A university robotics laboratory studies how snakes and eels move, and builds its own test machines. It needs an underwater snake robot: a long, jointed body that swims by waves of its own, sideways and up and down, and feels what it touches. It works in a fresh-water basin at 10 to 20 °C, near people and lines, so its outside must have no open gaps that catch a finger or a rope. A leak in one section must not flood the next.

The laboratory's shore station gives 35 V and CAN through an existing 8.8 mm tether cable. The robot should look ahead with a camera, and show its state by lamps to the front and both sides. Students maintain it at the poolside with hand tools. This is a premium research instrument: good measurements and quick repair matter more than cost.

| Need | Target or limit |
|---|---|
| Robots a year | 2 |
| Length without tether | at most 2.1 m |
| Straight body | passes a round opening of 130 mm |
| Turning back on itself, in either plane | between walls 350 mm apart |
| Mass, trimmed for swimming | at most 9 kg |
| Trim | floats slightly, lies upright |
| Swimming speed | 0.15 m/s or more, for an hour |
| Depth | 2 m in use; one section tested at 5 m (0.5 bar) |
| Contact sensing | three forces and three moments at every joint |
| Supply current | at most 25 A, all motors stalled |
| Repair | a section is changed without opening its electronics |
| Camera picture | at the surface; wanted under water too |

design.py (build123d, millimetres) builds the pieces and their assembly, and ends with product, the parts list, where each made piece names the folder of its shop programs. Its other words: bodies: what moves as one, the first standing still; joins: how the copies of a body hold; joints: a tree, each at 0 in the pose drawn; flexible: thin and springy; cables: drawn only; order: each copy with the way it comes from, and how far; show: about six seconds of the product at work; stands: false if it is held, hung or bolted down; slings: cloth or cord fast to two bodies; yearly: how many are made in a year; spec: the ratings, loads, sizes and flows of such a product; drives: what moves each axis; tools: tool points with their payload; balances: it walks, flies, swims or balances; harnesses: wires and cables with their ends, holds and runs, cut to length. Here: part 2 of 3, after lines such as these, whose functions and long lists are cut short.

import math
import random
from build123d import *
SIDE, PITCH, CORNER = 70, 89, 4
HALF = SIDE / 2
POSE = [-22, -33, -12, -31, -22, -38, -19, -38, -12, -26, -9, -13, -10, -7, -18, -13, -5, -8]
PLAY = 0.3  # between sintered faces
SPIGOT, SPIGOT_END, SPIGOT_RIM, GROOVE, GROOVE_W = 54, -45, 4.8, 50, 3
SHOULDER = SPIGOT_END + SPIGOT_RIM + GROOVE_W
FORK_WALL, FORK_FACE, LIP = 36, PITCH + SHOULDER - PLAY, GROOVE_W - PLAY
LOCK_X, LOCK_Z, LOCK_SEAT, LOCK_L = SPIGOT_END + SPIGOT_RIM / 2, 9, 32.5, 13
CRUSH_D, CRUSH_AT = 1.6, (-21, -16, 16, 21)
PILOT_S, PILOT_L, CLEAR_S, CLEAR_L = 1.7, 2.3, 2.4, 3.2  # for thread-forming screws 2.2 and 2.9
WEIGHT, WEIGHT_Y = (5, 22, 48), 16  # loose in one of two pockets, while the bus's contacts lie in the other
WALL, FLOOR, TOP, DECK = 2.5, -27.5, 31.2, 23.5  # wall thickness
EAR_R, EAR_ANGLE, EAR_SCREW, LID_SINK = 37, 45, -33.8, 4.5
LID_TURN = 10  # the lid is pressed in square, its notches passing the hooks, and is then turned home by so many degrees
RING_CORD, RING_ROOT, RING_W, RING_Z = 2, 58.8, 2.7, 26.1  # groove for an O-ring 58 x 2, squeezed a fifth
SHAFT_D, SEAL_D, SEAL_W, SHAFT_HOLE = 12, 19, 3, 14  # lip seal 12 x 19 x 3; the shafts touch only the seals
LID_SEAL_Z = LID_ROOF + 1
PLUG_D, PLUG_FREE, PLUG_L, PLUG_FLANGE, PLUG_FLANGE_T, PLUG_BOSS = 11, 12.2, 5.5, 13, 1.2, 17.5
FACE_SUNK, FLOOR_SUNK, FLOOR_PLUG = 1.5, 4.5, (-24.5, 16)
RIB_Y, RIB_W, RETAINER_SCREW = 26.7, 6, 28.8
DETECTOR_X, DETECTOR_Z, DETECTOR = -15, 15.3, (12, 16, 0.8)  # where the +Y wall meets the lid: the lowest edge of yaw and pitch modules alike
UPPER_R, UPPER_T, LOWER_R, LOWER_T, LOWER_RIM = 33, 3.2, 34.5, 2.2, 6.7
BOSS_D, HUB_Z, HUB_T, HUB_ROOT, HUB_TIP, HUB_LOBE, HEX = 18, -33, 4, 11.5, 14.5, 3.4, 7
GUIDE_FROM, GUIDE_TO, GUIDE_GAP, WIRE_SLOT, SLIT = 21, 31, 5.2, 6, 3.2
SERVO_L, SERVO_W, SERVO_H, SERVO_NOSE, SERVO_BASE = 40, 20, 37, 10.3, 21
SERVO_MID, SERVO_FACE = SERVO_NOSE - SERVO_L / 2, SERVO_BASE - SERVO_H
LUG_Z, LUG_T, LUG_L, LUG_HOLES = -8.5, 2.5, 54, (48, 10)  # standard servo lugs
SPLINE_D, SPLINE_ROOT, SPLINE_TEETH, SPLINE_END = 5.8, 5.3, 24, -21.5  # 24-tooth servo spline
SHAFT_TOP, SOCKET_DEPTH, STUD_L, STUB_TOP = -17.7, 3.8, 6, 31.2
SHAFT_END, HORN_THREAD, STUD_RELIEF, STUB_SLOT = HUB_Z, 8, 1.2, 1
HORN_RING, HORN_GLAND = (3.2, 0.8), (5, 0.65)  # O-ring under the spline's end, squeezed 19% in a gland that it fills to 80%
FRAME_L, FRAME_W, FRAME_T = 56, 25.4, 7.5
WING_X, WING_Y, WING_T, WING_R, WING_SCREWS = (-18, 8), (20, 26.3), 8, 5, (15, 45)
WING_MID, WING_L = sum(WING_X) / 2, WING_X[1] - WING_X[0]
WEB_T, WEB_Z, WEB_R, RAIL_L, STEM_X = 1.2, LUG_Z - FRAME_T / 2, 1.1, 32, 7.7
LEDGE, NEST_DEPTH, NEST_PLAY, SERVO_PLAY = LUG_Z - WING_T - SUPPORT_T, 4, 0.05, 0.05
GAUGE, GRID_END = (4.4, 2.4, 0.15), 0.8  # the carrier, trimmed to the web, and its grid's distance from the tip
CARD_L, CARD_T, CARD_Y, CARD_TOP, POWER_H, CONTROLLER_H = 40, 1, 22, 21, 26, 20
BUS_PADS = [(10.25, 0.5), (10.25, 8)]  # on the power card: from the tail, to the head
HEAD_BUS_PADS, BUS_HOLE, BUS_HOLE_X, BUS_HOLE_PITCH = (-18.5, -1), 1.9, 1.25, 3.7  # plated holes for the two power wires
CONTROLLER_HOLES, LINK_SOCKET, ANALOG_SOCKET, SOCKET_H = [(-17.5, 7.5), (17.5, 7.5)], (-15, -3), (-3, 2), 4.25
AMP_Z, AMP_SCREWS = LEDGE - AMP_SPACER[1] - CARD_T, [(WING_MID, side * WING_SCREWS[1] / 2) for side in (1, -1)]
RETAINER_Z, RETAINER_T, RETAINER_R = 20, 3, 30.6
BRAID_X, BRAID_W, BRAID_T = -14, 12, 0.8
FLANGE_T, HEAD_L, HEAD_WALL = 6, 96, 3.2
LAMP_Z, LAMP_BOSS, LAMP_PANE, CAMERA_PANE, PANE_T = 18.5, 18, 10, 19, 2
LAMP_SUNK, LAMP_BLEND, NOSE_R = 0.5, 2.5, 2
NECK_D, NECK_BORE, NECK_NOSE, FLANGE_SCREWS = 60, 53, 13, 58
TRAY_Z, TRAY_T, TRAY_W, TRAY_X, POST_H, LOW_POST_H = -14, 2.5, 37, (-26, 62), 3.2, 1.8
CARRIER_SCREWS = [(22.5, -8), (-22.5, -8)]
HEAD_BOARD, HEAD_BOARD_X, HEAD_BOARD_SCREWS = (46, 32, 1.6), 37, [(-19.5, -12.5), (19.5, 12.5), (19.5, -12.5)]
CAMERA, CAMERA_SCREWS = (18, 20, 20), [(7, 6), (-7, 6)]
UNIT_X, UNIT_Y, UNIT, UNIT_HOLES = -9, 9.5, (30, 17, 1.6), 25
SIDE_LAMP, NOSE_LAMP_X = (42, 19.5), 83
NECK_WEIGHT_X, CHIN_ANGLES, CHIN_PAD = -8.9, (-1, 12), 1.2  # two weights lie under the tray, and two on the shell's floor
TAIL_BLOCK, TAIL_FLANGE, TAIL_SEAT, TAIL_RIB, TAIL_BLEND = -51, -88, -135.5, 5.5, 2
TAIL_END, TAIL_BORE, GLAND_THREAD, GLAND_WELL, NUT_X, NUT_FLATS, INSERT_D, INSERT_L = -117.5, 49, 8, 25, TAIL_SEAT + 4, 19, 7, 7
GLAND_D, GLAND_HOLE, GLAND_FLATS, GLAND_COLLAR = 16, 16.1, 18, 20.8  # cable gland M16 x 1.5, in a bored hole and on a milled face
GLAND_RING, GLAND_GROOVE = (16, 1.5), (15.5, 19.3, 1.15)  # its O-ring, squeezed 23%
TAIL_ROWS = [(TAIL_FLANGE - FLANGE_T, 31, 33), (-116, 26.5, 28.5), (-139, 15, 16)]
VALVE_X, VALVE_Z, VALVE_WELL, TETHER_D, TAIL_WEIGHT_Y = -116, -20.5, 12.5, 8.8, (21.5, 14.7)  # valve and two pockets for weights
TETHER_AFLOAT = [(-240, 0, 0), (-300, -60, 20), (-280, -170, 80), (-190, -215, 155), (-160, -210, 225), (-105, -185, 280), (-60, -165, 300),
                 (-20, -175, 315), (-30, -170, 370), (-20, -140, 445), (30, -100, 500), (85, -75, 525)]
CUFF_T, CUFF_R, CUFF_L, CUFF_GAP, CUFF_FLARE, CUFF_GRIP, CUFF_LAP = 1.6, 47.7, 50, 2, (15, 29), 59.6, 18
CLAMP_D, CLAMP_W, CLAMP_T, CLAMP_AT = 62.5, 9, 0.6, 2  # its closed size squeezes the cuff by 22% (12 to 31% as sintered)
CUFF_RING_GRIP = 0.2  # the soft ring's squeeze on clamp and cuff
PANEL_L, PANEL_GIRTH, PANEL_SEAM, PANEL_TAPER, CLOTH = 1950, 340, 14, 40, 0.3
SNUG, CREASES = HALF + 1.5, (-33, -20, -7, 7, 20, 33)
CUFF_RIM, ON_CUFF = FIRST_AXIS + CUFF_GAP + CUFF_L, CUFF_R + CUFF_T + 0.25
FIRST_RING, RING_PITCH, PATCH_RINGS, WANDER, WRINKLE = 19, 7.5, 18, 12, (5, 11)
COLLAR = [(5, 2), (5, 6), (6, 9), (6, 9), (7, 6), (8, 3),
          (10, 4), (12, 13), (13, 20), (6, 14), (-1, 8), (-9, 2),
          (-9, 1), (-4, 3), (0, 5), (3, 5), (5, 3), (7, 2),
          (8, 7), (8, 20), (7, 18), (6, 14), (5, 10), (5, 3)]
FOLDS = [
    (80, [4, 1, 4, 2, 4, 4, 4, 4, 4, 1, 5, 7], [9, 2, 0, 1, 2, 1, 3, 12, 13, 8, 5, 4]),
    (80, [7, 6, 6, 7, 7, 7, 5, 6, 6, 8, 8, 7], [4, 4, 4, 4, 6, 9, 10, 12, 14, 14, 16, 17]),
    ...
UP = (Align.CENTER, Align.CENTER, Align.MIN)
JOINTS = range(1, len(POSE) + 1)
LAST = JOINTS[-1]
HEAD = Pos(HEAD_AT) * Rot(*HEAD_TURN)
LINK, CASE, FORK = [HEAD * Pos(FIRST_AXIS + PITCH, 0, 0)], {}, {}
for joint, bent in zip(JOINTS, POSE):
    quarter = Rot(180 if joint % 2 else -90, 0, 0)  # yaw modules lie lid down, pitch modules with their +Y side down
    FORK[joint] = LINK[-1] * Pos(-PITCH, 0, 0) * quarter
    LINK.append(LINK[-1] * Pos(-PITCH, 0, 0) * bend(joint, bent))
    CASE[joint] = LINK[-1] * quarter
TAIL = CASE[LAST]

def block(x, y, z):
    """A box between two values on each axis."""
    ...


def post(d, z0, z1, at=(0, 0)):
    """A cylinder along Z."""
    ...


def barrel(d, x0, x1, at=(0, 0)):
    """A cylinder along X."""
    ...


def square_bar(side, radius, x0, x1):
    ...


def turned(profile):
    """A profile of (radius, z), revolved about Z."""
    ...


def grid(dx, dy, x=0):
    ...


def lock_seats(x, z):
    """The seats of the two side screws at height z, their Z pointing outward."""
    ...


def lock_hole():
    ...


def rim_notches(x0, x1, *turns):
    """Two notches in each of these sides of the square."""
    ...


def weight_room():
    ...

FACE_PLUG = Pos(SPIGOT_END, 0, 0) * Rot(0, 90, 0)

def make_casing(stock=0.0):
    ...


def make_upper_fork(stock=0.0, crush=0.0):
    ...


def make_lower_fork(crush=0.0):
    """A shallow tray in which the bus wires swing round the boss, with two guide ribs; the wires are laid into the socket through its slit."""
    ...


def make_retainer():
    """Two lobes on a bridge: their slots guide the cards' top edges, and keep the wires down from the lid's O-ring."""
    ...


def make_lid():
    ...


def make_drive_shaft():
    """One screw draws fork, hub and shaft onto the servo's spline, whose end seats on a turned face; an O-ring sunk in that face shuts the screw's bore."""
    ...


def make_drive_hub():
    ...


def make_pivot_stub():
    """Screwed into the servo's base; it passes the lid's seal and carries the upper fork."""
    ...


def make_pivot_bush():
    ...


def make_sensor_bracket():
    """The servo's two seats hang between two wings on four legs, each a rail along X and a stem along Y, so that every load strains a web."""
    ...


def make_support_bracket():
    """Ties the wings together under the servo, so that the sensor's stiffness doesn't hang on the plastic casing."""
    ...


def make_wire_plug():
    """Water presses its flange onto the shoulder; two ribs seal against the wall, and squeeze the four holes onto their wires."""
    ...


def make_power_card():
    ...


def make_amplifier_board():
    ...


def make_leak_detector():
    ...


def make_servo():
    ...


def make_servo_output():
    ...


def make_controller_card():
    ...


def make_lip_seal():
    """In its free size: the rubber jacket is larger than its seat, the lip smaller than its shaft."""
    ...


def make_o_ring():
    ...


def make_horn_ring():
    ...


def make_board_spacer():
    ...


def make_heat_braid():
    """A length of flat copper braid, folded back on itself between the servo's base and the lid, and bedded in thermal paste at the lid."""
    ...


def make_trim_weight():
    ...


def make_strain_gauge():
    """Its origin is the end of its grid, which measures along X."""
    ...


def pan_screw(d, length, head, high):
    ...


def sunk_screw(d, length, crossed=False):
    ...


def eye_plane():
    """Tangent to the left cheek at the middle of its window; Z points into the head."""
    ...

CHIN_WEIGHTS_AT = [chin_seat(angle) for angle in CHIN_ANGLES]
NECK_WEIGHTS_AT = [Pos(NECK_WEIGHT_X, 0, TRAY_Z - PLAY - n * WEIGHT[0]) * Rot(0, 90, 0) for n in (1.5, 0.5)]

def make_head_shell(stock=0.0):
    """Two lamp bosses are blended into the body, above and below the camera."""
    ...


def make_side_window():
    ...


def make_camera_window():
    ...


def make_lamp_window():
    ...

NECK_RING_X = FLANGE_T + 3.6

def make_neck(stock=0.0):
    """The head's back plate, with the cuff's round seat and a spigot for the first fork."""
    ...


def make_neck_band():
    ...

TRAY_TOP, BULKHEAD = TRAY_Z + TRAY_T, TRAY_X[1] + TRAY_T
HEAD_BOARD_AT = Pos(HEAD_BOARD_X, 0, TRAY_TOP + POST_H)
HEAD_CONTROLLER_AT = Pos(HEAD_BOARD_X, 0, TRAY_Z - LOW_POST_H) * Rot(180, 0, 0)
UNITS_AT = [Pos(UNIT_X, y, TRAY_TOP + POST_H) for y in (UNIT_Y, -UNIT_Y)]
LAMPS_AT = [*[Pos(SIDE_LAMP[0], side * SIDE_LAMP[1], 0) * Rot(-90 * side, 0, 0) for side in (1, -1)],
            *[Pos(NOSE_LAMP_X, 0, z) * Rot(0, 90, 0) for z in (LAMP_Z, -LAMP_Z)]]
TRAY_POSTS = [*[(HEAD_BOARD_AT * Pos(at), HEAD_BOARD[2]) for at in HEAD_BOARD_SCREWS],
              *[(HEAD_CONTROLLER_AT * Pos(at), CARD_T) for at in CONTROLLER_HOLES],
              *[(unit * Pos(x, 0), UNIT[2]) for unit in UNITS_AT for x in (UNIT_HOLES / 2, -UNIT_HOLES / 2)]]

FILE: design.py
def make_carrier():
    """Holds all of the head's electronics on the neck, so that the shell slides over them last"""
    x, y = SIDE_LAMP
    with BuildPart() as carrier:
        add(block(TRAY_X, (-TRAY_W / 2, TRAY_W / 2), (TRAY_Z, TRAY_TOP)))
        stop = NECK_WEIGHT_X + WEIGHT[2] / 2 + PLAY
        add(block((stop, stop + 1.3), (-WEIGHT[1] / 2, WEIGHT[1] / 2), (TRAY_Z - 1.5 * WEIGHT[0], TRAY_Z)))  # shuts the neck's weights in
        add(block((TRAY_X[1], BULKHEAD), (-11, 11), (-LAMP_Z, LAMP_Z)))
        for side in (1, -1):
            add(block((NECK_NOSE, NECK_NOSE + 3), (side * 17, side * 26), (TRAY_Z, -4)))
            add(block((x - 5, x + 5), (side * (y - 2.5), side * (y + 1)), (TRAY_Z, 5)))
            add(barrel(9, TRAY_X[1], NOSE_LAMP_X + 1, (0, side * LAMP_Z)))
            add(barrel(5, TRAY_X[1], NOSE_LAMP_X, (0, side * LAMP_Z)), mode=Mode.SUBTRACT)
        add([at * post(5, -POST_H - 1, 0) for at, _ in TRAY_POSTS])
        add([at * post(PILOT_S, -POST_H - TRAY_T, 0) for at, _ in TRAY_POSTS], mode=Mode.SUBTRACT)
        add([at * turned([(0, -3), (2.3, -3), (2.3, 0), (3, 0), (3, 1), (0, 1)]) for at in LAMPS_AT], mode=Mode.SUBTRACT)
        add([barrel(CLEAR_S, NECK_NOSE, NECK_NOSE + 3, at) for at in CARRIER_SCREWS], mode=Mode.SUBTRACT)
        add([barrel(CLEAR_S, TRAY_X[1], BULKHEAD, at) for at in CAMERA_SCREWS], mode=Mode.SUBTRACT)
        add(barrel(9, TRAY_X[1], BULKHEAD, (0, 3)), mode=Mode.SUBTRACT)
    return carrier.part


def head_board_blank():
    with BuildPart() as board:
        Box(*HEAD_BOARD, align=UP)
        with Locations(*HEAD_BOARD_SCREWS):
            Hole(CLEAR_S / 2)
    return board.part


def make_head_board():
    with BuildPart() as board:
        add(head_board_blank())
        with Locations(Pos(HEAD_BUS_PADS) * Pos(BUS_HOLE_X, 0)), GridLocations(0, BUS_HOLE_PITCH, 1, 2):
            Hole(BUS_HOLE / 2)
    return board.part


def make_camera():
    with BuildPart() as camera:
        add(square_bar(CAMERA[1], 1.5, 0, CAMERA[0]))
        add(barrel(14, CAMERA[0], CAMERA[0] + 10))
        add(barrel(8, CAMERA[0] + 9, CAMERA[0] + 10), mode=Mode.SUBTRACT)
        add([barrel(PILOT_S, 0, 5, at) for at in CAMERA_SCREWS], mode=Mode.SUBTRACT)
    return camera.part


def canned_unit(can):
    """A small bought board with a screening can and a four-way socket."""
    with BuildPart() as unit:
        Box(*UNIT, align=UP)
        with Locations((UNIT_HOLES / 2, 0), (-UNIT_HOLES / 2, 0)):
            Hole(CLEAR_S / 2)
        add(block((-9.5, 4), (-7, 7), (UNIT[2], UNIT[2] + can)))
        add(block((5.5, 8.5), (-3, 3), (UNIT[2], UNIT[2] + SOCKET_H)))
    return unit.part


def make_inertial_unit():
    return canned_unit(4)


def make_radio_module():
    return canned_unit(2.4)


def make_lamp():
    with BuildPart() as lamp:
        Cylinder(2.5, 8.6, align=UP)
        fillet(lamp.edges().sort_by(Axis.Z)[-1], 2.3)
        Cylinder(2.9, 1, align=UP)
        add([post(0.5, -3, 0, (x, 0)) for x in (-1.8, -0.6, 0.6, 1.8)])
    return lamp.part


# ================================================================ Tail
TAIL_WEIGHTS_AT = [Pos(SPIGOT_END - PLAY - WEIGHT[2] / 2, y, 0) * Rot(0, 90, 90) for y in TAIL_WEIGHT_Y]


def make_tail(stock=0.0, crush=0.0):
    """Socket, the cuff's round seat, a notched flange, and a tapered body whose four corner ribs guard the tether's gland."""
    with BuildPart() as tail:
        for x, w, h in TAIL_ROWS:
            with BuildSketch(Plane.YZ.offset(x)):
                RectangleRounded(2 * w, 2 * h, 5)
        loft()
        fillet(tail.faces().sort_by(Axis.X)[0].edges(), 3)
        with BuildPart(mode=Mode.PRIVATE) as rib:
            with BuildLine():
                spine = ThreePointArc(*[(x + 1 + (x - TAIL_ROWS[0][0]) / 9, w - 3, h - 7) for x, w, h in TAIL_ROWS])
            with BuildSketch(Plane(spine @ 0, z_dir=spine % 0)):
                Circle(TAIL_RIB)
            sweep()
            fillet(rib.faces().sort_by(Axis.X)[0].edges(), TAIL_RIB - 1)
            split(bisect_by=Plane.YZ.offset(TAIL_FLANGE - FLANGE_T), keep=Keep.BOTTOM)
        add([Rot(turn, 0, 0) * hand for turn in (0, 180) for hand in (rib.part, rib.part.mirror(Plane.XZ))])
        fillet([e for e in tail.edges(Select.NEW) if e.center().X < TAIL_FLANGE - FLANGE_T - 0.1], TAIL_BLEND)
        with BuildPart() as flange:
            add(square_bar(SIDE, CORNER, TAIL_FLANGE - FLANGE_T, TAIL_FLANGE))
            fillet(flange.faces().sort_by(Axis.X)[0].edges(), 1)
        add(rim_notches(TAIL_FLANGE - FLANGE_T, TAIL_FLANGE, 0, 180), mode=Mode.SUBTRACT)
        add(barrel(NECK_D, TAIL_FLANGE, TAIL_BLOCK))
        add(square_bar(SIDE, CORNER, TAIL_BLOCK, SHOULDER - PLAY))
        add(barrel(VALVE_WELL, -150, VALVE_X, (0, VALVE_Z)), mode=Mode.SUBTRACT)
        add(barrel(GLAND_WELL, -150, TAIL_SEAT - stock), mode=Mode.SUBTRACT)  # takes a socket; the gland's cap stands clear of the ribs
        # the sleeve's air passes between the socket's crush ribs to the valve
        floor = SPIGOT_END - 2 * PLAY
        add(square_bar(SPIGOT + 2 * PLAY, 3, floor, SHOULDER), mode=Mode.SUBTRACT)
        add([Rot(turn, 0, 0) * barrel(CRUSH_D, floor, SPIGOT_END + SPIGOT_RIM, (y, (SPIGOT + CRUSH_D) / 2 - crush))
             for turn in range(0, 360, 90) for y in (CRUSH_AT[0], CRUSH_AT[-1])])
        room = [(0, TAIL_END), (11.5, TAIL_END), (13, VALVE_X + INSERT_L), (TAIL_BORE / 2, -102), (TAIL_BORE / 2, SPIGOT_END), (0, SPIGOT_END)]
        add(Rot(0, 90, 0) * turned(room), mode=Mode.SUBTRACT)
        add(block((floor - WEIGHT[2] - 2, floor), (TAIL_WEIGHT_Y[1] - 4, HALF), (-WEIGHT[1] / 2 - 2, WEIGHT[1] / 2 + 2)) & barrel(NECK_BORE + 1, TAIL_END, floor))
        add([at * weight_room() for at in TAIL_WEIGHTS_AT], mode=Mode.SUBTRACT)
        add(barrel(GLAND_HOLE - 2 * stock, TAIL_SEAT - stock, TAIL_END), mode=Mode.SUBTRACT)
        with BuildSketch(Plane.YZ.offset(NUT_X)):  # a hexagonal shaft holds the lock nut, while the gland is screwed in from outside
            RegularPolygon(NUT_FLATS / 2 + 0.2, 6, major_radius=False, rotation=90)
        extrude(amount=TAIL_END - NUT_X, mode=Mode.SUBTRACT)
        add([barrel(INSERT_D + PLAY, VALVE_X, VALVE_X + INSERT_L, (0, VALVE_Z)), barrel(5, VALVE_X, -102, (0, VALVE_Z))], mode=Mode.SUBTRACT)
        add([seat * lock_hole() for z in (LOCK_Z, -LOCK_Z) for seat in lock_seats(LOCK_X, z)], mode=Mode.SUBTRACT)
    return tail.part


def make_gland():
    r, collar, inner, outer, deep = GLAND_D / 2, GLAND_COLLAR / 2, GLAND_GROOVE[0] / 2, GLAND_GROOVE[1] / 2, GLAND_GROOVE[2]
    with BuildPart() as gland:
        add(turned([(0, -GLAND_THREAD), (r, -GLAND_THREAD), (r, 0), (inner, 0), (inner, deep), (outer, deep), (outer, 0), (collar, 0), (collar, 2),
                    (7.6, 2), (7.6, 16), (8.8, 16), (8.1, 19), (6, 21), (0, 21)]))
        for z, high in ((2, 4), (9, 7)):
            with BuildSketch(Plane.XY.offset(z)):
                RegularPolygon(GLAND_FLATS / 2, 6, major_radius=False)
            extrude(amount=high)
        Hole(TETHER_D / 2)
    return gland.part


def make_gland_ring():
    with BuildPart() as ring:
        Torus(sum(GLAND_RING) / 2, GLAND_RING[1] / 2)
    return ring.part


def make_gland_nut():
    with BuildPart() as nut:
        with BuildSketch():
            RegularPolygon(NUT_FLATS / 2, 6, major_radius=False)
        extrude(amount=2.8)
        Hole(GLAND_D / 2)
    return nut.part


def make_tether_stop():
    """An ear clamp, closed on the tether's jacket ahead of the tail and drawn back with it: under a pull it bears on the gland's inner end."""
    with BuildPart() as stop:
        with BuildSketch():
            Circle(TETHER_D / 2 + 0.5)
            with Locations((0, TETHER_D / 2 + 1.2)):
                RectangleRounded(4, 3, 0.8)
            Circle(TETHER_D / 2, mode=Mode.SUBTRACT)
        extrude(amount=5)
    return stop.part


def make_valve_insert():
    with BuildPart() as insert:
        Cylinder(INSERT_D / 2, INSERT_L, align=UP)
        Hole(2.5)
    return insert.part


def make_air_valve():
    """A non-return valve. On land a pump on a 4 mm hose draws the sleeve's spare air out through it; nothing comes back in."""
    with BuildPart() as valve:
        add(turned([(0, -4), (2.5, -4), (2.5, 0), (3.9, 0), (3.9, 14), (3, 14), (3, 15), (3.9, 15), (3.9, 16), (0, 16)]))
        with BuildSketch(Plane.XY.offset(1)):
            RegularPolygon(4, 6, major_radius=False)
        extrude(amount=6)
        add([post(2.4, -4, 16), post(4, 7, 16)], mode=Mode.SUBTRACT)
    return valve.part


# ================================================================ Cuffs and sleeve
def cuff_form(grow):
    """The cuff's inside, from the small end: a grip, a flare, and the band that the sleeve is glued to."""
    r, big = CUFF_GRIP / 2 + grow, CUFF_R + grow
    start, end = (z - 0.45 * grow for z in CUFF_FLARE)
    with BuildPart() as form:
        with BuildSketch(Plane.XZ) as half:
            with BuildLine():
                Polyline((0, 0), (r, 0), (r, start), (big, end), (big, CUFF_L), (0, CUFF_L), close=True)
            make_face()
            fillet(half.vertices().sort_by_distance((r, start))[0], 7 - grow)
            fillet(half.vertices().sort_by_distance((big, end))[0], 7 + grow)
        revolve(axis=Axis.Z)
    return form.part


def make_cuff():
    with BuildPart() as cuff:
        add(cuff_form(CUFF_T))
        add(cuff_form(0), mode=Mode.SUBTRACT)
    return cuff.part


def make_cuff_clamp():
    with BuildPart() as clamp:
        Cylinder(CLAMP_D / 2 + CLAMP_T, CLAMP_W, align=UP)
        Hole(CLAMP_D / 2)
    return clamp.part


def make_cuff_ring():
    """Fills the groove between the flange and the cuff's flare, over the clamp and flush with the flange, so that no rope lodges there."""
    with BuildPart() as ring:
        add(Rot(0, -90, 0) * square_bar(SIDE, CORNER, PLAY - CUFF_GAP, CUFF_FLARE[1]))
        add(cuff_form(CUFF_T - CUFF_RING_GRIP), mode=Mode.SUBTRACT)
        add(post(CLAMP_D + 2 * (CLAMP_T - CUFF_RING_GRIP), -CUFF_GAP, CLAMP_AT + CLAMP_W + PLAY), mode=Mode.SUBTRACT)
    return ring.part


def sleeve_panel():
    """The sleeve laid flat, with its lap."""
    tip, wide, narrow = PANEL_L / 2, (PANEL_GIRTH + PANEL_SEAM) / 2, round(math.pi * (CUFF_R + CUFF_T + CLOTH)) + PANEL_SEAM / 2
    edge = [(tip, narrow), (tip - CUFF_LAP, narrow), (tip - CUFF_LAP - PANEL_TAPER, wide)]
    edge += [(-x, y) for x, y in reversed(edge)]
    with BuildSketch() as panel:
        Polygon(*edge, *[(-x, -y) for x, y in edge], align=None)
    return panel.sketch


def snug(turn):
    """The radius at which cloth lies close on the modules' square."""
    return SNUG / max(abs(math.cos(turn)), abs(math.sin(turn)))


def on_body(place, radius, turn):
    """A point of the straight sleeve, carried round the body's bends; in the tail's coordinates."""
    k = min(max(round(place / PITCH) + 1, 1), LAST)
    x, y, z = (k - 1) * PITCH - place, radius * math.cos(turn), radius * math.sin(turn)
    reach = PITCH / 2 if 0 < place < (LAST - 1) * PITCH else -CUFF_RIM - 1
    mitre = max(1 - abs(x) / reach, 0) * math.tan(math.radians(POSE[k - 1] / 2)) * (y if k % 2 else -z)
    point = LINK[k - 1] * Pos(x - mitre - PITCH, y, z) if x > 0 else LINK[k] * Pos(x + mitre, y, z)
    return (TAIL.inverse() * point).position


def wrinkles(rings):
    """Ridges that lie at random across the body's four sides, each steep on one flank, and grow toward the tail: their height at each ring and crease."""
    count = len(CREASES)
    chance, heights = random.Random(1), [[0.0] * 4 * count for _ in range(rings)]
    for side in range(4):
        for first in range(2 + side, rings - 3, 4):
            n, centre, wide = first + chance.randrange(3), side * count + chance.randrange(count), chance.randint(3, 4)
            high, gentle = chance.uniform(*WRINKLE) * min(0.3 + 2 * n / rings, 1), chance.choice((-1, 1))
            for row, share in ((heights[n], 1), (heights[n + gentle], 0.5)):
                for step in range(1 - wide, wide):
                    i = (centre + step) % (4 * count)
                    row[i] = max(row[i], high * share * (1 - abs(step) / wide))
    return heights


def straight_rings():
    """The inside of the sleeve on the straight body, from cuff to cuff, as rings of (place, radius, angle)."""
    turns = [math.atan2(across, SNUG) + side * math.pi / 2 for side in range(4) for across in CREASES]
    folds = [(math.radians(angle), *heights) for angle, outside, inside in FOLDS for heights in zip(outside, inside)]
    tail_rim, chance, slant = (LAST - 1) * PITCH - CUFF_RIM, random.Random(2), 0.0

    def on_cuff(place):
        return [(place, ON_CUFF, (i - 2.5) * math.tau / len(turns)) for i in range(len(turns))]

    collar = [(place, snug(turn) + high, turn) for (place, high), turn in zip(COLLAR, turns)]
    shoulder = [((CUFF_RIM + 2 * place) / 3, (3 * ON_CUFF + 2 * radius) / 5, turn) for place, radius, turn in collar]
    rings = [on_cuff(CUFF_RIM - CUFF_LAP), on_cuff(CUFF_RIM + 1), shoulder, collar]
    for n, ((angle, outside, inside), ridges) in enumerate(zip(folds, wrinkles(len(folds)))):
        place, crest, ring = FIRST_RING + n * RING_PITCH, angle + chance.uniform(-0.2, 0.2), []
        slant += chance.uniform(0.1, 0.35)
        for turn, ridge in zip(turns, ridges):
            facing = math.cos(turn - crest)
            share = max(2 * abs(facing) - 1, 0)
            high = max(share * (outside if facing > 0 else inside), (1 - share) * ridge)
            wave = min(WANDER, n / 2, len(folds) - n) * math.sin(slant) * math.sin(2 * turn)
            ring.append((place + wave, max(snug(turn) + high, ON_CUFF - (tail_rim - place) / 3), turn))
        rings.append(ring)
    return [*rings, on_cuff(tail_rim - 1), on_cuff(tail_rim + CUFF_LAP)]


def sleeve_rings():
    return [[on_body(*point) for point in ring] for ring in straight_rings()]


def outward(rings):
    """The same rings on the outside of the cloth."""
    def run(*points):
        return sum(((b - a).normalized() for a, b in zip(points, points[1:])), Vector())

    def normal(j, i):
        ring = rings[j]
        return run(*[near[i] for near in rings[max(j - 1, 0):j + 2]]).cross(run(ring[i - 1], ring[i], ring[(i + 1) % len(ring)])).normalized()

    return [[point + normal(j, i) * CLOTH for i, point in enumerate(ring)] for j, ring in enumerate(rings)]


def facets(a, b, rising):
    """The cloth between two rings: each field folds along one of its diagonals into two flat facets."""
    faces = []
    for i, rises in enumerate(rising):
        p, q, r, s = (a[i - 1], a[i], b[i], b[i - 1]) if rises else (a[i], b[i], b[i - 1], a[i - 1])
        faces += [Face(Wire.make_polygon(corners)) for corners in ((p, q, r), (r, s, p))]
    return faces


def cloth(rings):
    """One side of the cloth. Each field folds along its higher diagonal, so that the ridges run on."""
    radii, faces = [[radius for _, radius, _ in ring] for ring in straight_rings()], []
    bands = [facets(a, b, [c[i - 1] + d[i] > c[i] + d[i - 1] + 0.01 for i in range(len(a))]) for a, b, c, d in zip(rings, rings[1:], radii, radii[1:])]
    for first in range(0, len(bands), PATCH_RINGS):
        faces += Shell([face for band in bands[first:first + PATCH_RINGS] for face in band]).faces()
    return faces


def make_sleeve():
    """One unbroken skin from cuff to cuff."""
    inner = sleeve_rings()
    outer = outward(inner)
    hems = [face for j in (0, -1) for face in facets(inner[j], outer[j], [True] * len(COLLAR))]
    with BuildPart() as sleeve:
        add(Solid(Shell(cloth(inner) + cloth(outer) + hems)), clean=False)
    return sleeve.part


# ================================================================ Where the repeated parts sit
FLIP = Rot(180, 0, 0)
POWER_AT = Pos(0, CARD_Y + CARD_T, CARD_TOP - POWER_H / 2) * Rot(90, 0, 0)
CONTROLLER_AT = Pos(0, -CARD_Y - CARD_T, CARD_TOP - CONTROLLER_H / 2) * Rot(0, 0, 180) * Rot(90, 0, 0)
DETECTOR_AT = Pos(DETECTOR_X, HALF - WALL, DETECTOR_Z) * Rot(90, 0, 180)
SEALS_AT = [Pos(0, 0, FLOOR + SEAL_W) * FLIP, Pos(0, 0, LID_SEAL_Z)]
PLUGS_AT = [FACE_PLUG * Pos(0, 0, FACE_SUNK), Pos(*FLOOR_PLUG, FLOOR + FLOOR_SUNK)]
NECK_SPIGOT = LINK[0]
# Six half bridges, each on the two faces of one web, as (x, y, the way along the web, slant). Three lie along their webs with the grid
# at a root, and read bending: Fx, Fy and the joint's torque. Three lie crosswise at 45 degrees, and read shear: Fz, Mx and My.
RAIL_X, RAIL_Y, FROM_ROOT = (STEM_X + WEB_T / 2 + RAIL_L / 2) / 2, (FRAME_W - WEB_T) / 2, WEB_R + GRID_END
BRIDGES = [(SERVO_MID + STEM_X, WING_Y[0] - FROM_ROOT, 90, 0), (SERVO_MID + RAIL_X, RAIL_Y, 180, 45), (SERVO_MID + RAIL_X, -RAIL_Y, 180, 45),
           (SERVO_MID + STEM_X, FROM_ROOT - WING_Y[0], -90, 0), (SERVO_MID - STEM_X, -(FRAME_W / 2 + WING_Y[0]) / 2, -90, 45),
           (SERVO_MID - RAIL_L / 2 + FROM_ROOT, -RAIL_Y, 180, 0)]
GAUGES_AT = [Pos(x, y, WEB_Z) * Rot(0, 0, along) * Rot(face, 0, slant) * Pos(GAUGE[0] / 2 - GRID_END if slant else 0, 0, WEB_T / 2)
             for x, y, along, slant in BRIDGES for face in (90, -90)]
LOCKS_AT = [seat for z in (LOCK_Z, -LOCK_Z) for seat in lock_seats(LOCK_X, z)]
# The pitch modules' weights and the yaw modules' lids lie low. The yaw modules' weights lie opposite the pitch modules' lids,
# so that the body floats upright; four weights in the head and one in the tail level it.
WEIGHTED = [k for k in JOINTS if k not in (2, 6, 9, 12, 16, 18)]
FORWARD, BACKWARD = Rot(0, 90, 0), Rot(0, -90, 0)

CUFFS_AT = [HEAD * Pos(-CUFF_GAP, 0, 0) * BACKWARD, TAIL * Pos(TAIL_FLANGE + CUFF_GAP, 0, 0) * FORWARD]


def each(frames, piece, *places):
    """Copies of a piece in every module."""
    return [frames[k] * place * piece for k in JOINTS for place in places or [Pos()]]


def on(frame, piece, *places):
    return [frame * place * piece for place in places]


if __name__ == "__main__":
    o_ring, wire_plug, controller = make_o_ring(), make_wire_plug(), make_controller_card()
    weight, cuff, cuff_clamp, cuff_ring = make_trim_weight(), make_cuff(), make_cuff_clamp(), make_cuff_ring()
    lock_screw, head_screw, small_screw = (pan_screw(2.2, length, 4.2, 1.8) for length in (LOCK_L, 9.5, 6.5))
    assembly = Compound(children=[
        *each(CASE, make_casing()),  # Casing
        *each(CASE, make_lid()),  # Lid
        *each(CASE, o_ring, Pos(0, 0, RING_Z)),  # O ring
        *each(CASE, sunk_screw(2, 8, crossed=True), Pos(EAR_SCREW, 0, TOP)),  # Lid screw
        *each(CASE, make_lip_seal(), *SEALS_AT),  # Lip seal
        *each(CASE, wire_plug, *PLUGS_AT),  # Wire plug
        *each(CASE, make_servo()),  # Servo
        *each(CASE, pan_screw(3, 8, 5.6, 2.4), *[Pos(*at, LUG_Z + LUG_T) for at in grid(*LUG_HOLES, SERVO_MID)]),  # Servo screw
        *each(CASE, make_pivot_stub()),  # Pivot stub
        *each(CASE, make_heat_braid(), Pos(BRAID_X, 0, SERVO_BASE)),  # Heat braid
        *each(CASE, make_sensor_bracket()),  # Sensor bracket
        *each(CASE, make_strain_gauge(), *GAUGES_AT),  # Strain gauge
        *each(CASE, make_support_bracket(), Pos(0, 0, LEDGE)),  # Support bracket
        *each(CASE, pan_screw(2.9, 16, 5.5, 2.4), *[Pos(*at, LUG_Z) for at in grid(*WING_SCREWS, WING_MID)]),  # Wing screw
        *each(CASE, make_amplifier_board(), Pos(0, 0, AMP_Z)),  # Amplifier board
        *each(CASE, make_board_spacer(), *[Pos(*at, AMP_Z + CARD_T) for at in AMP_SCREWS]),  # Board spacer
        *each(CASE, pan_screw(2, 12, 4, 1.6), *[Pos(*at, AMP_Z) * FLIP for at in AMP_SCREWS]),  # Board screw
        *each(CASE, make_power_card(), POWER_AT),  # Power card
        *each(CASE, controller, CONTROLLER_AT),  # Controller card
        *each(CASE, make_leak_detector(), DETECTOR_AT),  # Leak detector
        *each(CASE, make_retainer()),  # Retainer
        *each(CASE, small_screw, *[Pos(0, y, RETAINER_Z + 1.5) for y in (RETAINER_SCREW, -RETAINER_SCREW)]),  # Small screw
        *each(FORK, make_servo_output()),  # Servo output
        *each(FORK, make_drive_shaft()),  # Drive shaft
        *each(FORK, make_horn_ring(), Pos(0, 0, SPLINE_END - HORN_GLAND[1] / 2)),  # Horn ring
        *each(FORK, make_drive_hub(), Pos(0, 0, HUB_Z)),  # Drive hub
        *each(FORK, sunk_screw(3, 20), Pos(0, 0, 0.04 - HALF) * FLIP),  # Shaft screw
        *each(FORK, make_lower_fork()),  # Lower fork
        *each(FORK, make_upper_fork()),  # Upper fork
        *each(FORK, make_pivot_bush(), Pos(0, 0, HALF - UPPER_T)),  # Pivot bush
        *[FORK[k] * Pos(FORK_WALL + WALL + WEIGHT[0] / 2, WEIGHT_Y, 0) * weight for k in WEIGHTED],  # Trim weight
        *each(FORK, lock_screw, *[Pos(PITCH, 0, 0) * seat for seat in LOCKS_AT]),  # Lock screw
        HEAD * make_head_shell(),  # Head shell-1
        HEAD * make_neck(),  # Neck-1
        HEAD * make_neck_band(),  # Neck band-1
        *on(HEAD, weight, *NECK_WEIGHTS_AT, *CHIN_WEIGHTS_AT),  # Trim weight
        HEAD * Pos(NECK_RING_X, 0, 0) * FORWARD * o_ring,  # O ring
        NECK_SPIGOT * PLUGS_AT[0] * wire_plug,  # Wire plug
        *on(HEAD, head_screw, *[Pos(2, *at) * BACKWARD for at in grid(FLANGE_SCREWS, FLANGE_SCREWS)]),  # Head screw
        *on(HEAD, head_screw, *[Pos(NECK_NOSE + 3, *at) * FORWARD for at in CARRIER_SCREWS]),  # Head screw
        *on(HEAD, make_side_window(), Pos(), FLIP),  # Side window
        HEAD * Pos(HEAD_L - PANE_T, 0, 0) * FORWARD * make_camera_window(),  # Camera window-1
        *on(HEAD, make_lamp_window(), *[Pos(HEAD_L - PANE_T - LAMP_SUNK, 0, z) * FORWARD for z in (LAMP_Z, -LAMP_Z)]),  # Lamp window
        HEAD * make_carrier(),  # Carrier-1
        HEAD * HEAD_BOARD_AT * make_head_board(),  # Head board-1
        HEAD * HEAD_CONTROLLER_AT * controller,  # Controller card
        HEAD * UNITS_AT[0] * make_inertial_unit(),  # Inertial unit-1
        HEAD * UNITS_AT[1] * make_radio_module(),  # Radio module-1
        HEAD * Pos(BULKHEAD, 0, 0) * make_camera(),  # Camera-1
        *on(HEAD, small_screw, *[Pos(TRAY_X[1], *at) * BACKWARD for at in CAMERA_SCREWS]),  # Small screw
        *on(HEAD, small_screw, *[at * Pos(0, 0, thick) for at, thick in TRAY_POSTS]),  # Small screw
        *on(HEAD, make_lamp(), *LAMPS_AT),  # Lamp
        TAIL * make_tail(),  # Tail-1
        *on(TAIL, lock_screw, *LOCKS_AT),  # Lock screw
        TAIL * Pos(TAIL_SEAT, 0, 0) * BACKWARD * make_gland(),  # Gland-1
        TAIL * Pos(TAIL_SEAT - GLAND_GROOVE[2] / 2, 0, 0) * BACKWARD * make_gland_ring(),  # Gland ring-1
        TAIL * Pos(NUT_X, 0, 0) * FORWARD * make_gland_nut(),  # Gland nut-1
        TAIL * TAIL_WEIGHTS_AT[0] * weight,  # Trim weight
        TAIL * Pos(VALVE_X, 0, VALVE_Z) * FORWARD * make_valve_insert(),  # Valve insert-1
        TAIL * Pos(VALVE_X, 0, VALVE_Z) * BACKWARD * make_air_valve(),  # Air valve-1
        TAIL * Pos(TAIL_SEAT + GLAND_THREAD, 0, 0) * FORWARD * make_tether_stop(),  # Tether stop-1
        *[place * cuff for place in CUFFS_AT],  # Cuff
        *[place * Pos(0, 0, CLAMP_AT) * cuff_clamp for place in CUFFS_AT],  # Cuff clamp
        *[place * cuff_ring for place in CUFFS_AT],  # Cuff ring
        TAIL * make_sleeve(),  # Sleeve-1
    ])


# ================================================================ Product
X, Y, Z = Vector(1, 0, 0), Vector(0, 1, 0), Vector(0, 0, 1)
IN_CASE = {"Casing": 1, "Lid": 1, "O ring": 1, "Lid screw": 1, "Lip seal": 2, "Wire plug": 2, "Servo": 1, "Servo screw": 4, "Pivot stub": 1,
           "Heat braid": 1, "Sensor bracket": 1, "Strain gauge": 12, "Support bracket": 1, "Wing screw": 4, "Amplifier board": 1,
           "Board spacer": 2, "Board screw": 2, "Power card": 1, "Controller card": 1, "Leak detector": 1, "Retainer": 1, "Small screw": 2}
IN_FORK = {"Servo output": 1, "Drive shaft": 1, "Drive hub": 1, "Shaft screw": 1, "Lower fork": 1, "Upper fork": 1, "Pivot bush": 1,
           "Horn ring": 1, "Lock screw": 4}
COUNT = IN_CASE | IN_FORK


def of(k, *pieces):
    """The copies of these pieces in module k."""
    return [f"{piece}-{(k - 1) * COUNT[piece] + i + 1}" for piece in pieces for i in range(COUNT[piece])]


def extra(piece, count=1):
    """The copies of a piece in the head or the tail."""
    return [f"{piece}-{LAST * COUNT.get(piece, 0) + i + 1}" for i in range(count)]


def spot(frame, *point):
    return [round(v, 3) for v in (frame * Pos(*point)).position]


def way(frame, direction):
    return [round(v, 6) for v in (frame * Pos(direction)).position - frame.position]


def put(copies, frame=None, direction=None, travel=20):
    return {"put": copies, "from": way(frame, direction), "travel": travel} if frame else {"put": copies}


def driven(copies, frame, seats, travel=12):
    """One step for each of several parts that go in along their own Z."""
    return [put([copy], frame * seat, Z, travel) for copy, seat in zip(copies, seats)]


def fork_weight(k):
    return [f"Trim weight-{n}" for n, weighted in enumerate(WEIGHTED, 1) if weighted == k]


def link(k):
    """What moves as one between joints k and k + 1: a casing with all that it holds, and the next fork."""
    return [*of(k, *IN_CASE), *of(k + 1, *IN_FORK), *fork_weight(k + 1)]


END_WEIGHTS = [f"Trim weight-{len(WEIGHTED) + n + 1}" for n in range(5)]


def head_order():
    screws, small = extra("Head screw", 6), extra("Small screw", 2 + len(TRAY_POSTS))
    return [
        put(["Neck-1"]),
        put(extra("Wire plug"), HEAD, -X),
        put(["Neck band-1"], HEAD, X),
        put(extra("O ring"), HEAD, X),
        *[put([copy], HEAD, X, 50) for copy in END_WEIGHTS[:2]],
        {"group": "head electronics", "steps": [
            put(["Carrier-1"]), put(["Camera-1"], HEAD, X, 30), put(small[:2], HEAD, -X, 8),
            put(["Head board-1", "Inertial unit-1", "Radio module-1"], HEAD, Z, 40), put(extra("Controller card"), HEAD, -Z),
            *driven(small[2:], HEAD, [at for at, _ in TRAY_POSTS]), *driven(extra("Lamp", 4), HEAD, LAMPS_AT)]},
        put(["@head electronics"], HEAD, X, 50),
        put(screws[4:], HEAD, X, 12),
        {"group": "glazed shell", "steps": [
            put(["Head shell-1"]), put(["Camera window-1", *extra("Lamp window", 2)], HEAD, X),
            *[{"put": [copy], "path": [way(HEAD, Z * 25), way(HEAD, X * -65)]} for copy in END_WEIGHTS[2:4]],
            put(["Side window-1"], HEAD, -eye_plane().z_dir), put(["Side window-2"], HEAD * FLIP, -eye_plane().z_dir)]},
        put(["@glazed shell"], HEAD, X, 100),
        put(screws[:4], HEAD, -X, 12)]


def module_order(k):
    """Drive, sensor and amplifier are built and wired on the bench, and swung into the casing as one. The wire plugs come on their leads.
    The module is shut, and tested under water, before it joins the chain."""
    case, fork, plugs = CASE[k], FORK[k], of(k, "Wire plug")
    return [
        {"group": f"drive {k}", "steps": [
            put(of(k, "Sensor bracket")),
            *[{"put": [gauge], "path": [way(case * at, Z), way(case, Z * 10)]} for gauge, at in zip(of(k, "Strain gauge"), GAUGES_AT)],
            *[put(of(k, piece), case, -Z) for piece in ("Support bracket", "Board spacer", "Amplifier board", "Board screw")],
            put(of(k, "Servo", "Servo output"), case, Z), put(of(k, "Servo screw"), case, Z, 40)]},
        {"group": f"detector {k}", "steps": [put(of(k, "Leak detector"))]},
        {"group": f"lid {k}", "steps": [put(of(k, "Lid")), put(of(k, "Lip seal")[1:], case, Z), put(of(k, "O ring"), case, -Z)]},
        {"group": f"lower {k}", "steps": [put(of(k, "Lower fork")), put([*of(k, "Drive hub"), *fork_weight(k)], fork, Z, 40)]},
        {"group": f"module {k}", "steps": [
            put(of(k, "Casing")),
            {"put": [f"@detector {k}"], "path": [way(case, Y * -20), way(case, Z * 30)]},
            {"put": [f"@drive {k}"], "turn": {"at": spot(case, 50, 0, LEDGE + NEST_DEPTH), "axis": way(case, Y), "angle": 27}, "path": [way(case, Z * 55)]},
            put(of(k, "Wing screw"), case, Z, 60), put(of(k, "Pivot stub", "Heat braid"), case, Z),
            put(of(k, "Horn ring"), case, -Z), put(of(k, "Drive shaft"), case, -Z), put(of(k, "Lip seal")[:1], case, -Z),
            put(plugs[:1], case, -X), put(plugs[1:], case, -Z),
            put(of(k, "Power card", "Controller card"), case, Z, 40),
            put(of(k, "Retainer"), case, Z), put(of(k, "Small screw"), case, Z),
            {"put": [f"@lid {k}"], "turn": {"at": spot(case, 0, 0, 0), "axis": way(case, Z), "angle": -LID_TURN}, "path": [way(case, Z * 20)]},
            put(of(k, "Lid screw"), case, Z),
            put([f"@lower {k}"], fork, -Z, 60), put(of(k, "Shaft screw"), fork, -Z, 25)]}]


def module_joining(k):
    """The bus's contacts are plugged and laid in their pocket as the lower fork slides onto the spigot ahead; the upper fork shuts the coupling."""
    fork = FORK[k]
    return [
        put([f"@module {k}"], fork, -Z, 75),
        *driven(of(k, "Lock screw")[2:], fork, LOCKS_AT[2:], 15),
        {"group": f"upper {k}", "steps": [put(of(k, "Upper fork")), put(of(k, "Pivot bush"), fork, -Z)]},
        put([f"@upper {k}"], fork, Z, 45),
        *driven(of(k, "Lock screw")[:2], fork, LOCKS_AT[:2], 15)]


def tail_order():
    return [{"group": "tail", "steps": [put(["Tail-1"]), put(["Valve insert-1", "Gland ring-1"], TAIL, -X), put(["Gland nut-1"], TAIL, X, 100),
                                        put(["Gland-1", "Air valve-1"], TAIL, -X, 30), put(["Tether stop-1", END_WEIGHTS[4]], TAIL, X, 95)]},
            put(["@tail"], TAIL, -X), *driven(extra("Lock screw", 4), TAIL, LOCKS_AT, 15)]


def whole_order():
    steps = head_order()
    for k in JOINTS:
        steps += [*module_order(k), *module_joining(k)]
    steps += tail_order()
    # The cuffs are glued into the sleeve on the bench; all three are drawn on over the tether and the tail like a stocking
    return [*steps, {"put": extra("Cuff", 2), "in_place": "opened"}, {"put": ["Sleeve-1"], "in_place": "threaded"},
            {"put": extra("Cuff clamp", 2), "in_place": "opened"}, {"put": extra("Cuff ring", 2), "in_place": "opened"}]


# ================================================================ Wiring
# 35 V, 25 A: from the isolated shore supply, which has the stop switch, one CAN end and an electronic breaker; tether, then the bus.
#   Swimming takes up to 4 A, all eighteen servos at work 7 A, at their rated torque 17 A, and stalled 21.6 A.
#   The breaker passes 12 A without end, 17 A for 60 s and 22 A for 10 s. The silicone wire bears 21.7 A without end, the contacts 25, the tether 17.6.
# 7.4 V, 5.2 A: each power card, behind its 2 A fuse, for its servo (1.5 A working, 5.2 A stalled); the pulse wire also returns the angle.
#   The controller switches this rail (ENABLE) and reads its current: it ends a stall after 3 s, and keeps the mean over five minutes under the 7 W
#   that a sleeved module sheds at 60 C. The card's current and temperature sensors also cut the rail themselves, at 6 A and 80 C.
# 5 V, 0.25 A: each power card, from a converter of its own, for the controller card (link lead), the amplifier (analog lead) and the leak detector.
# 1.5 V, 40 mA: each amplifier board, for six half bridges (bridge leads).
# 5 V, 0.7 A: the head board, fused at both sides, for the head's controller card, camera, inertial unit, radio module and four lamps.
#   Camera and radio reach the shore on land and at the surface; under water the robot is run over the tether's CAN pair.
BUS_AMPS, STALL_AMPS = 17, 5.2
BUS = [("+35V", "AWG16 red silicone", BUS_AMPS), ("GND", "AWG16 black silicone", BUS_AMPS),
       ("CANH", "AWG26 white silicone", 0.05), ("CANL", "AWG26 blue silicone", 0.05)]  # the CAN wires are twisted together
# The bus parts in every coupling at four gilded bullet contacts, 3 mm for power and 2 mm for CAN. A greased silicone sleeve over each pair
# grips both wires and keeps the water out. Plus and CAN high are sockets on the side toward the supply, the other two pins
CONTACTS = {"by": "bullet", "amps": 25, "keyed": "size and sex", "pitch": 4.5}
RECESS_X, TRAY_WIRE_Z = (FORK_WALL + WALL + PITCH + SPIGOT_END) / 2, (LOWER_T - HALF + FLOOR) / 2
SWING_LOOP = 93  # free length round the pivot


def lead(nets, a, b, size="AWG32 PTFE", amps=0.2):
    colours = ["red", "black", "white", "blue", "yellow", "green", "orange", "violet", "grey", "brown", "pink"]
    return [[net, f"{a}.{i + 1}", f"{b}.{i + 1}", f"{size} {colours[i]}", amps if i < 2 else 0.01] for i, net in enumerate(nets.split())]


def bus_wires(a, b):
    return [[net, f"{a}.{i + 1}", f"{b}.{i + 1}", size, amps] for i, (net, size, amps) in enumerate(BUS)]


def end(frame, copy, by, at, out, row, **more):
    return {"on": copy, "by": by, "at": spot(frame, *at), "out": way(frame, out), "row": way(frame, row), **more}


def via(frame, *points):
    return [spot(frame, *point) for point in points]


def dressed(*run):
    """A run that is bent to shape by hand, and never moves."""
    return {"via": list(run), "dressed": True}


def plug_hold(copy, frame):
    return {"by": copy, "at": spot(frame, 0, 0, PLUG_L / 2), "along": way(frame, Z)}


def contacts(k, side):
    """The bus's contacts behind module k, or the head (0): those of the lead ahead (1), or of the lead behind (-1)."""
    frame = FORK[k + 1] * Pos(RECESS_X, -WEIGHT_Y, 0) if k < LAST else TAIL * Pos(-80, -8, -8) * FORWARD
    other = f"Bus stub {k}" if side < 0 else f"Bus {k + 1}" if k < LAST else "Tether"
    return {**CONTACTS, "mates": f"{other}.contacts", "body": f"link {k}", "at": spot(frame, 0, 0, 0), "out": way(frame, Z * side), "row": way(frame, Y),
            "after": f"@module {k + 1}" if k < LAST else "@tail"}


def bus_stub(k):
    """The bus from the board of module k, or the head (0), out through the spigot. Like the long lead it is finished on the bench, with its contacts and its
    loose wire plug; its tinned ends go in through the open seat, and reach 25 mm above the rim, where they are soldered to the card."""
    if k:
        frame, copy, plug = CASE[k], f"Power card-{k}", of(k, "Wire plug")[0]
        inside = [64, *via(frame, (BUS_PADS[0][0], 13.1, 8.5), (-33.5, 13.1, 8.5), (-33.5, 0, 0))]
    else:
        frame, copy, plug = NECK_SPIGOT, "Head board-1", extra("Wire plug")[0]
        inside = [75, *via(HEAD, (16, 0, 12), (-8, 0, 12), (-26, 0, 0))]
    if k < LAST:
        outside = [41, *via(FORK[k + 1], (RECESS_X, 0, 0), (RECESS_X, 0, 21), (RECESS_X, -WEIGHT_Y, 21))]
    else:
        outside = [30]
    return {"name": f"Bus stub {k}", "after": plug,
            "ends": {"board": {"board": copy, "ref": "J1", "after": copy if k else "@head electronics"}, "contacts": contacts(k, 1)},
            "holds": {"spigot": plug_hold(plug, frame * PLUGS_AT[0])},
            "runs": [dressed("board", *inside, "spigot", *outside, "contacts")], "wires": bus_wires("board", "contacts")}


def bus(k):
    """The bus from the card of module k through the floor, round the pivot and into the coupling ahead."""
    case, fork, card, plug = CASE[k], FORK[k], f"Power card-{k}", of(k, "Wire plug")[1]
    return {"name": f"Bus {k}", "after": plug,
            "ends": {"card": {"board": card, "ref": "J2", "after": card}, "contacts": contacts(k - 1, -1)},
            "holds": {"floor": plug_hold(plug, case * PLUGS_AT[1]),
                      "guide": {"by": f"Lower fork-{k}", "at": spot(fork, (GUIDE_FROM + GUIDE_TO) / 2, 0, TRAY_WIRE_Z), "along": way(fork, X), "after": f"@lower {k}"}},
            "runs": [["card", 76, *via(case, (4, 13.3, 16), (-16, 13.5, 16), (-25, 19.5, 9), (*FLOOR_PLUG, -8)), "floor"],
                     ["floor", SWING_LOOP, *via(fork, *[(x, y, TRAY_WIRE_Z) for x, y in ((-22, -5), (-9, -19), (7, -15), (15, -4))]), "guide"],
                     dressed("guide", 36, *via(fork, (RECESS_X, 0, TRAY_WIRE_Z), (RECESS_X, -WEIGHT_Y, -20)), "contacts")],
            "wires": bus_wires("card", "contacts")}


def bridge_leads(k, n):
    """The four leads of half bridge n run straight down to three pads of the amplifier."""
    ends = {"pads": {"board": f"Amplifier board-{k}", "ref": f"J{n + 1}", "after": of(k, "Board screw")[0]}}
    for name, i in (("high", 2 * n - 2), ("low", 2 * n - 1)):
        tabs = (GAUGES_AT[i] * Pos(2 * GRID_END - GAUGE[0], 0, 0.75)).position
        ends[name] = end(CASE[k], of(k, "Strain gauge")[i], "lead", tabs, -Z, X.rotate(Axis.Z, BRIDGES[n - 1][2]), pitch=0.6)
    return {"name": f"Bridge leads {k}-{n}", "after": of(k, "Strain gauge")[-1], "ends": ends, "runs": [["pads", 11, "high"], ["pads", 11, "low"]],
            "wires": [[net, f"pads.{pad}", tab, f"AWG36 PTFE {colour}", 0.01] for net, pad, tab, colour in (
                ("+1V5", 1, "high.1", "red"), (f"G{n}", 2, "high.2", "white"), (f"G{n}", 2, "low.1", "white"), ("GND", 3, "low.2", "black"))]}


def module_wiring(k):
    """The fine leads are long enough to be plugged while both cards are held above the casing."""
    case, power, controller = CASE[k], f"Power card-{k}", f"Controller card-{k}"
    sockets = case * CONTROLLER_AT * Pos(0, 0, CARD_T + SOCKET_H)
    return [
        bus(k), bus_stub(k),
        {"name": f"Servo lead {k}", "after": power,
         "ends": {"card": {"board": power, "ref": "J3", "out": way(case, Z)},
                  "servo": end(case, f"Servo-{k}", "lead", (SERVO_NOSE, 0, SERVO_BASE - 5), X, Y, pitch=1.7)},
         "runs": [["card", 60, *via(case, (-8, 17, 22), (7, 13, 22), (17, 8, 17)), "servo"]],
         "wires": [["PULSE", "card.1", "servo.1", "AWG22 yellow silicone", 0.01], ["+7V4", "card.2", "servo.2", "AWG22 red silicone", STALL_AMPS],
                   ["GND", "card.3", "servo.3", "AWG22 black silicone", STALL_AMPS]]},
        {"name": f"Link lead {k}", "after": power,
         "ends": {"card": {"board": power, "ref": "J4"}, "controller": end(sockets, controller, "JST SH 10", (*LINK_SOCKET, 0), Z, Y)},
         "runs": [["card", 40, *via(case, (24, 0, 6)), "controller"]], "wires": lead("+5V GND CANH CANL PULSE SDA SCL LEAK ADDRESS ENABLE", "card", "controller")},
        {"name": f"Analog lead {k}", "after": of(k, "Servo screw")[0],
         "ends": {"amplifier": {"board": f"Amplifier board-{k}", "ref": "J1"},
                  "controller": end(sockets, controller, "JST SH 11", (*ANALOG_SOCKET, 0), Z, Y, after=power)},
         "runs": [["amplifier", 80, *via(case, (14, -14, -5), (-17, -13, 0), (-17, -12.5, 12)), "controller"]],
         "wires": lead("+5V GND OUT1 OUT2 OUT3 OUT4 OUT5 OUT6 TEMP SDA SCL", "amplifier", "controller")},
        {"name": f"Leak lead {k}", "after": f"Leak detector-{k}",
         "ends": {"card": {"board": power, "ref": "J5", "after": power}, "detector": {"board": f"Leak detector-{k}", "ref": "J1"}},
         "runs": [["card", 42, *via(case, (-29, 26, 15), (-27, 28, 6)), "detector"]], "wires": lead("+5V GND LEAK", "card", "detector", amps=0.01)},
        *[bridge_leads(k, n + 1) for n in range(len(BRIDGES))]]


def head_lead(name, ref, far, nets, length, *points):
    return {"name": name, "after": "Lamp-4", "ends": {"board": {"board": "Head board-1", "ref": ref, "keyed": "label"}, "unit": far},
            "runs": [["board", length, *via(HEAD, *points), "unit"]], "wires": lead(nets, "board", "unit", "AWG30 PTFE")}


def lamp_end(n):
    return end(HEAD * LAMPS_AT[n - 1], f"Lamp-{n}", "solder", (0, 0, -3), -Z, X, pitch=1.2)


def unit_end(n, copy):
    return end(HEAD * UNITS_AT[n], copy, "JST SH 4", (7, 0, UNIT[2] + SOCKET_H), Z, Y, keyed="label")


def tether():
    """Inside the tail its cores are spliced, under glue-lined shrink tube, to four bus wires that plug into the last module's."""
    return {"name": "Tether", "after": "Tether stop-1",
            "ends": {"contacts": contacts(LAST, -1),
                     "splice": {"by": "splice", "body": f"link {LAST}", "at": spot(TAIL, -112, 0, 0), "along": way(TAIL, X)},
                     "shore": {"by": "open", "body": f"link {LAST}", "at": spot(TAIL, *TETHER_AFLOAT[0]), "out": way(TAIL, X)}},
            "holds": {"gland": {"by": "Gland-1", "at": spot(TAIL, TAIL_SEAT - 7, 0, 0), "along": way(TAIL, X)}},
            "runs": [["contacts", 23, "splice", 30.5, "gland", 100, "shore"]],
            "wires": bus_wires("contacts", "splice"),
            "cables": [{"kind": "2x2.5 + 2x0.34 screened PUR robot cable black", "d": TETHER_D, "from": "splice", "to": "shore",
                        "cores": [["+35V", "1", "1", "red 2.5 mm2", BUS_AMPS], ["GND", "2", "2", "black 2.5 mm2", BUS_AMPS],
                                  ["CANH", "3", "3", "white 0.34 mm2", 0.05], ["CANL", "4", "4", "blue 0.34 mm2", 0.05]]}]}


HARNESSES = [
    head_lead("Head link", "J2", end(HEAD * HEAD_CONTROLLER_AT, *extra("Controller card"), "JST SH 10", (*LINK_SOCKET, CARD_T + SOCKET_H), Z, Y),
              "+5V GND CANH CANL LAMP1 IMU_TX IMU_RX RADIO_TX RADIO_RX BUS", 50, (28, 23, -13), (25, 17, -23), (23, 8, -26.5)),
    head_lead("Inertial lead", "J3", unit_end(0, "Inertial unit-1"), "+5V GND IMU_TX IMU_RX", 32, (8, 9.5, 8)),
    head_lead("Radio lead", "J4", unit_end(1, "Radio module-1"), "+5V GND RADIO_TX RADIO_RX", 38, (10, -9.5, 8)),
    head_lead("Camera lead", "J5", end(HEAD, "Camera-1", "lead", (BULKHEAD, 0, 4), -X, Y, pitch=1), "+5V GND", 17),
    head_lead("Left lamp lead", "J6", lamp_end(1), "+5V GND LAMP1 LAMP2", 16),
    head_lead("Right lamp lead", "J7", lamp_end(2), "+5V GND LAMP2 LAMP3", 16),
    head_lead("Upper lamp lead", "J8", lamp_end(3), "+5V GND LAMP3 LAMP4", 50, (60, 0, LAMP_Z)),
    head_lead("Lower lamp lead", "J9", lamp_end(4), "+5V GND LAMP4", 60, (50, -23, -12), (55, -14, -20), (60, -2, -LAMP_Z)),
    bus_stub(0),
    *[harness for k in JOINTS for harness in module_wiring(k)],
    tether()]


# ================================================================ Show and list of parts
WAVE = [(1.5, 80), (3, 55), (2, 200), (1, 135), (3, 200), (1, 330), (3.5, 250), (3, 290), (2.5, 240),
        (1, 230), (3, 260), (1.5, 295), (3, 270), (4, 255), (6.5, 320), (1.5, 200), (9, 445), (4, 440)]
STROKES = [[-3, -3, -11, 2, -2, 7, 5, 4, 3, 0, 13, -2, -1, -5, 46, 0, -30, -6],
           [1, -6, 10, 5, 8, 0, 6, 4, 3, -5, -7, -4, 1, -6, -46, 5, 19, -7]]


def shape(angles):
    return {f"J{k}": round(angle, 1) for k, angle in zip(JOINTS, angles)}


def swimming(phase):
    return shape(swing * math.sin(math.radians(phase - lag)) for swing, lag in WAVE)


def made(material, finish, *names, **more):
    return {name: {"folder": name.lower().replace(" ", "_"), "material": material, "finish": finish, **more} for name in names}


def thread(male, d, pitch, start, end):
    return {"male": male, "d": d, "pitch": pitch, "from": start, "to": end}


SERVO = "digital robot servo HSR-5990TG, coreless motor, titanium gears, two ball bearings, position feedback, 7.4 V, 2.94 N m"

product = {
    "name": "Mamba underwater snake robot",
    "yearly": 2,
    "pieces": {
        **made("PA12", "#efe9d8 plastic", "Casing", "Upper fork", "Lower fork", "Retainer", "Carrier", "Neck band"),
        **made("PA12", "#17191a paint", "Head shell", "Neck", "Tail"),
        **made("aluminium 6061-T6", "black anodised aluminium", "Lid"),
        **made("aluminium 7075-T6", "aluminium", "Sensor bracket"),
        **made("stainless steel 316", "stainless steel", "Drive shaft", "Drive hub", "Support bracket"),
        **made("stainless steel 316", "stainless steel", "Pivot stub",
               threads=[thread(True, 4, 0.7, [0, 0, SERVO_BASE - STUD_RELIEF], [0, 0, SERVO_BASE - STUD_L])]),
        **made("phosphor bronze", "bronze", "Pivot bush"),
        **made("rubber NBR", "black rubber", "Wire plug"),
        **made("rubber NR", "black rubber", "Cuff", "Cuff ring"),
        **made("FR4", "green plastic", "Power card", "Amplifier board", "Leak detector", "Head board"),
        **made("acrylic", "#f2aaa5 plastic", "Side window"),
        **made("acrylic", "clear", "Camera window", "Lamp window"),
        **made("fabric", "#1b1f20 fabric", "Sleeve", flexible=True, tube=round(PANEL_GIRTH / math.pi)),  # a soft cloth hose, which lies flat when empty
        "Servo": {"bought": SERVO, "material": "aluminium", "finish": "black plastic", "grams": 66,
                  "threads": [thread(False, 4, 0.7, [0, 0, SERVO_BASE], [0, 0, SERVO_BASE - STUD_L - 1])]},
        "Servo output": {"bought": SERVO, "material": "titanium", "finish": "steel", "grams": 2,
                         "threads": [thread(False, 3, 0.5, [0, 0, SPLINE_END], [0, 0, SPLINE_END + HORN_THREAD])]},
        "Controller card": {"bought": "microcontroller card 40 x 20 with CAN and switchable 120 ohm end, 5 V 0.5 W", "material": "FR4", "finish": "green plastic", "grams": 5},
        "Lip seal": {"bought": "rotary shaft seal 12 x 19 x 3, NBR", "material": "rubber NBR", "finish": "black rubber", "grams": 1},
        "O ring": {"bought": "O-ring 58 x 2, NBR 70", "material": "rubber NBR", "finish": "black rubber", "grams": 0.7},
        "Horn ring": {"bought": "ORING 3.2x0.8", "material": "rubber NBR", "finish": "black rubber"},
        "Gland ring": {"bought": "ORING 16x1.5", "material": "rubber NBR", "finish": "black rubber"},
        "Board spacer": {"bought": "nylon spacer 4 x 2.2 x 4", "material": "PA6", "finish": "white plastic", "grams": 0.05},
        "Heat braid": {"bought": "flat copper braid 12 x 0.8, 45 long", "material": "copper", "finish": "copper", "grams": 2.4, "flexible": True},
        "Trim weight": {"bought": "coated lead bar 48 x 22 x 5", "material": "lead", "finish": "dark grey paint", "grams": 60},

        "Cuff clamp": {"bought": "stepless low-profile band clamp, closed 62.5 x 9, reusable, black", "material": "stainless steel 316", "finish": "#17191a paint",
                       "grams": 9, "flexible": True},
        "Tether stop": {"bought": "stepless ear clamp 10 x 5", "material": "stainless steel 316", "finish": "stainless steel", "grams": 1},
        "Strain gauge": {"bought": "foil strain gauge 120 ohm, 0.6 mm grid", "material": "polyimide", "finish": "#c8781e plastic", "grams": 0.01},
        "Camera": {"bought": "wireless micro camera 20 x 20, 5 V 0.6 W", "material": "ABS", "finish": "black plastic", "grams": 18},
        "Inertial unit": {"bought": "nine-axis inertial unit 30 x 17, serial, 5 V 0.25 W", "material": "FR4", "finish": "#b02820 plastic", "grams": 6},
        "Radio module": {"bought": "wireless network module 30 x 17, serial, 5 V 0.8 W", "material": "FR4", "finish": "#204890 plastic", "grams": 4},
        "Lamp": {"bought": "RGB LED 5 mm with its own driver, 5 V 0.3 W", "material": "epoxy", "finish": "#ff9088 plastic", "grams": 0.3},
        "Gland": {"bought": "long-thread brass gland M16 x 1.5 x 8 with O-ring collar, for cable to 9 mm, IP68", "material": "brass", "finish": "nickel", "grams": 24,
                  "threads": [thread(True, GLAND_D, 1.5, [0, 0, 0], [0, 0, -GLAND_THREAD])]},
        "Gland nut": {"bought": "brass lock nut for cable glands M16 x 1.5", "material": "brass", "finish": "nickel", "grams": 3,
                      "threads": [thread(False, GLAND_D, 1.5, [0, 0, 0], [0, 0, 2.8])]},
        "Valve insert": {"bought": "knurled brass insert for plastics, M5, 7 x 7", "material": "brass", "finish": "brass", "grams": 1.2,
                         "threads": [thread(False, 5, 0.8, [0, 0, 0], [0, 0, INSERT_L])]},
        "Air valve": {"bought": "non-return valve M5 with sealing ring, flow toward its push-in socket for 4 mm hose", "material": "brass", "finish": "nickel",
                      "grams": 5, "threads": [thread(True, 5, 0.8, [0, 0, 0], [0, 0, -4])]},
        "Lid screw": {"bought": "countersunk cross-recessed thread-forming screw 2 x 8, A4", "material": "stainless steel 316", "finish": "stainless steel", "grams": 0.2,
                      "threads": [thread(True, 2, -0.9, [0, 0, -1.3], [0, 0, -8])]},
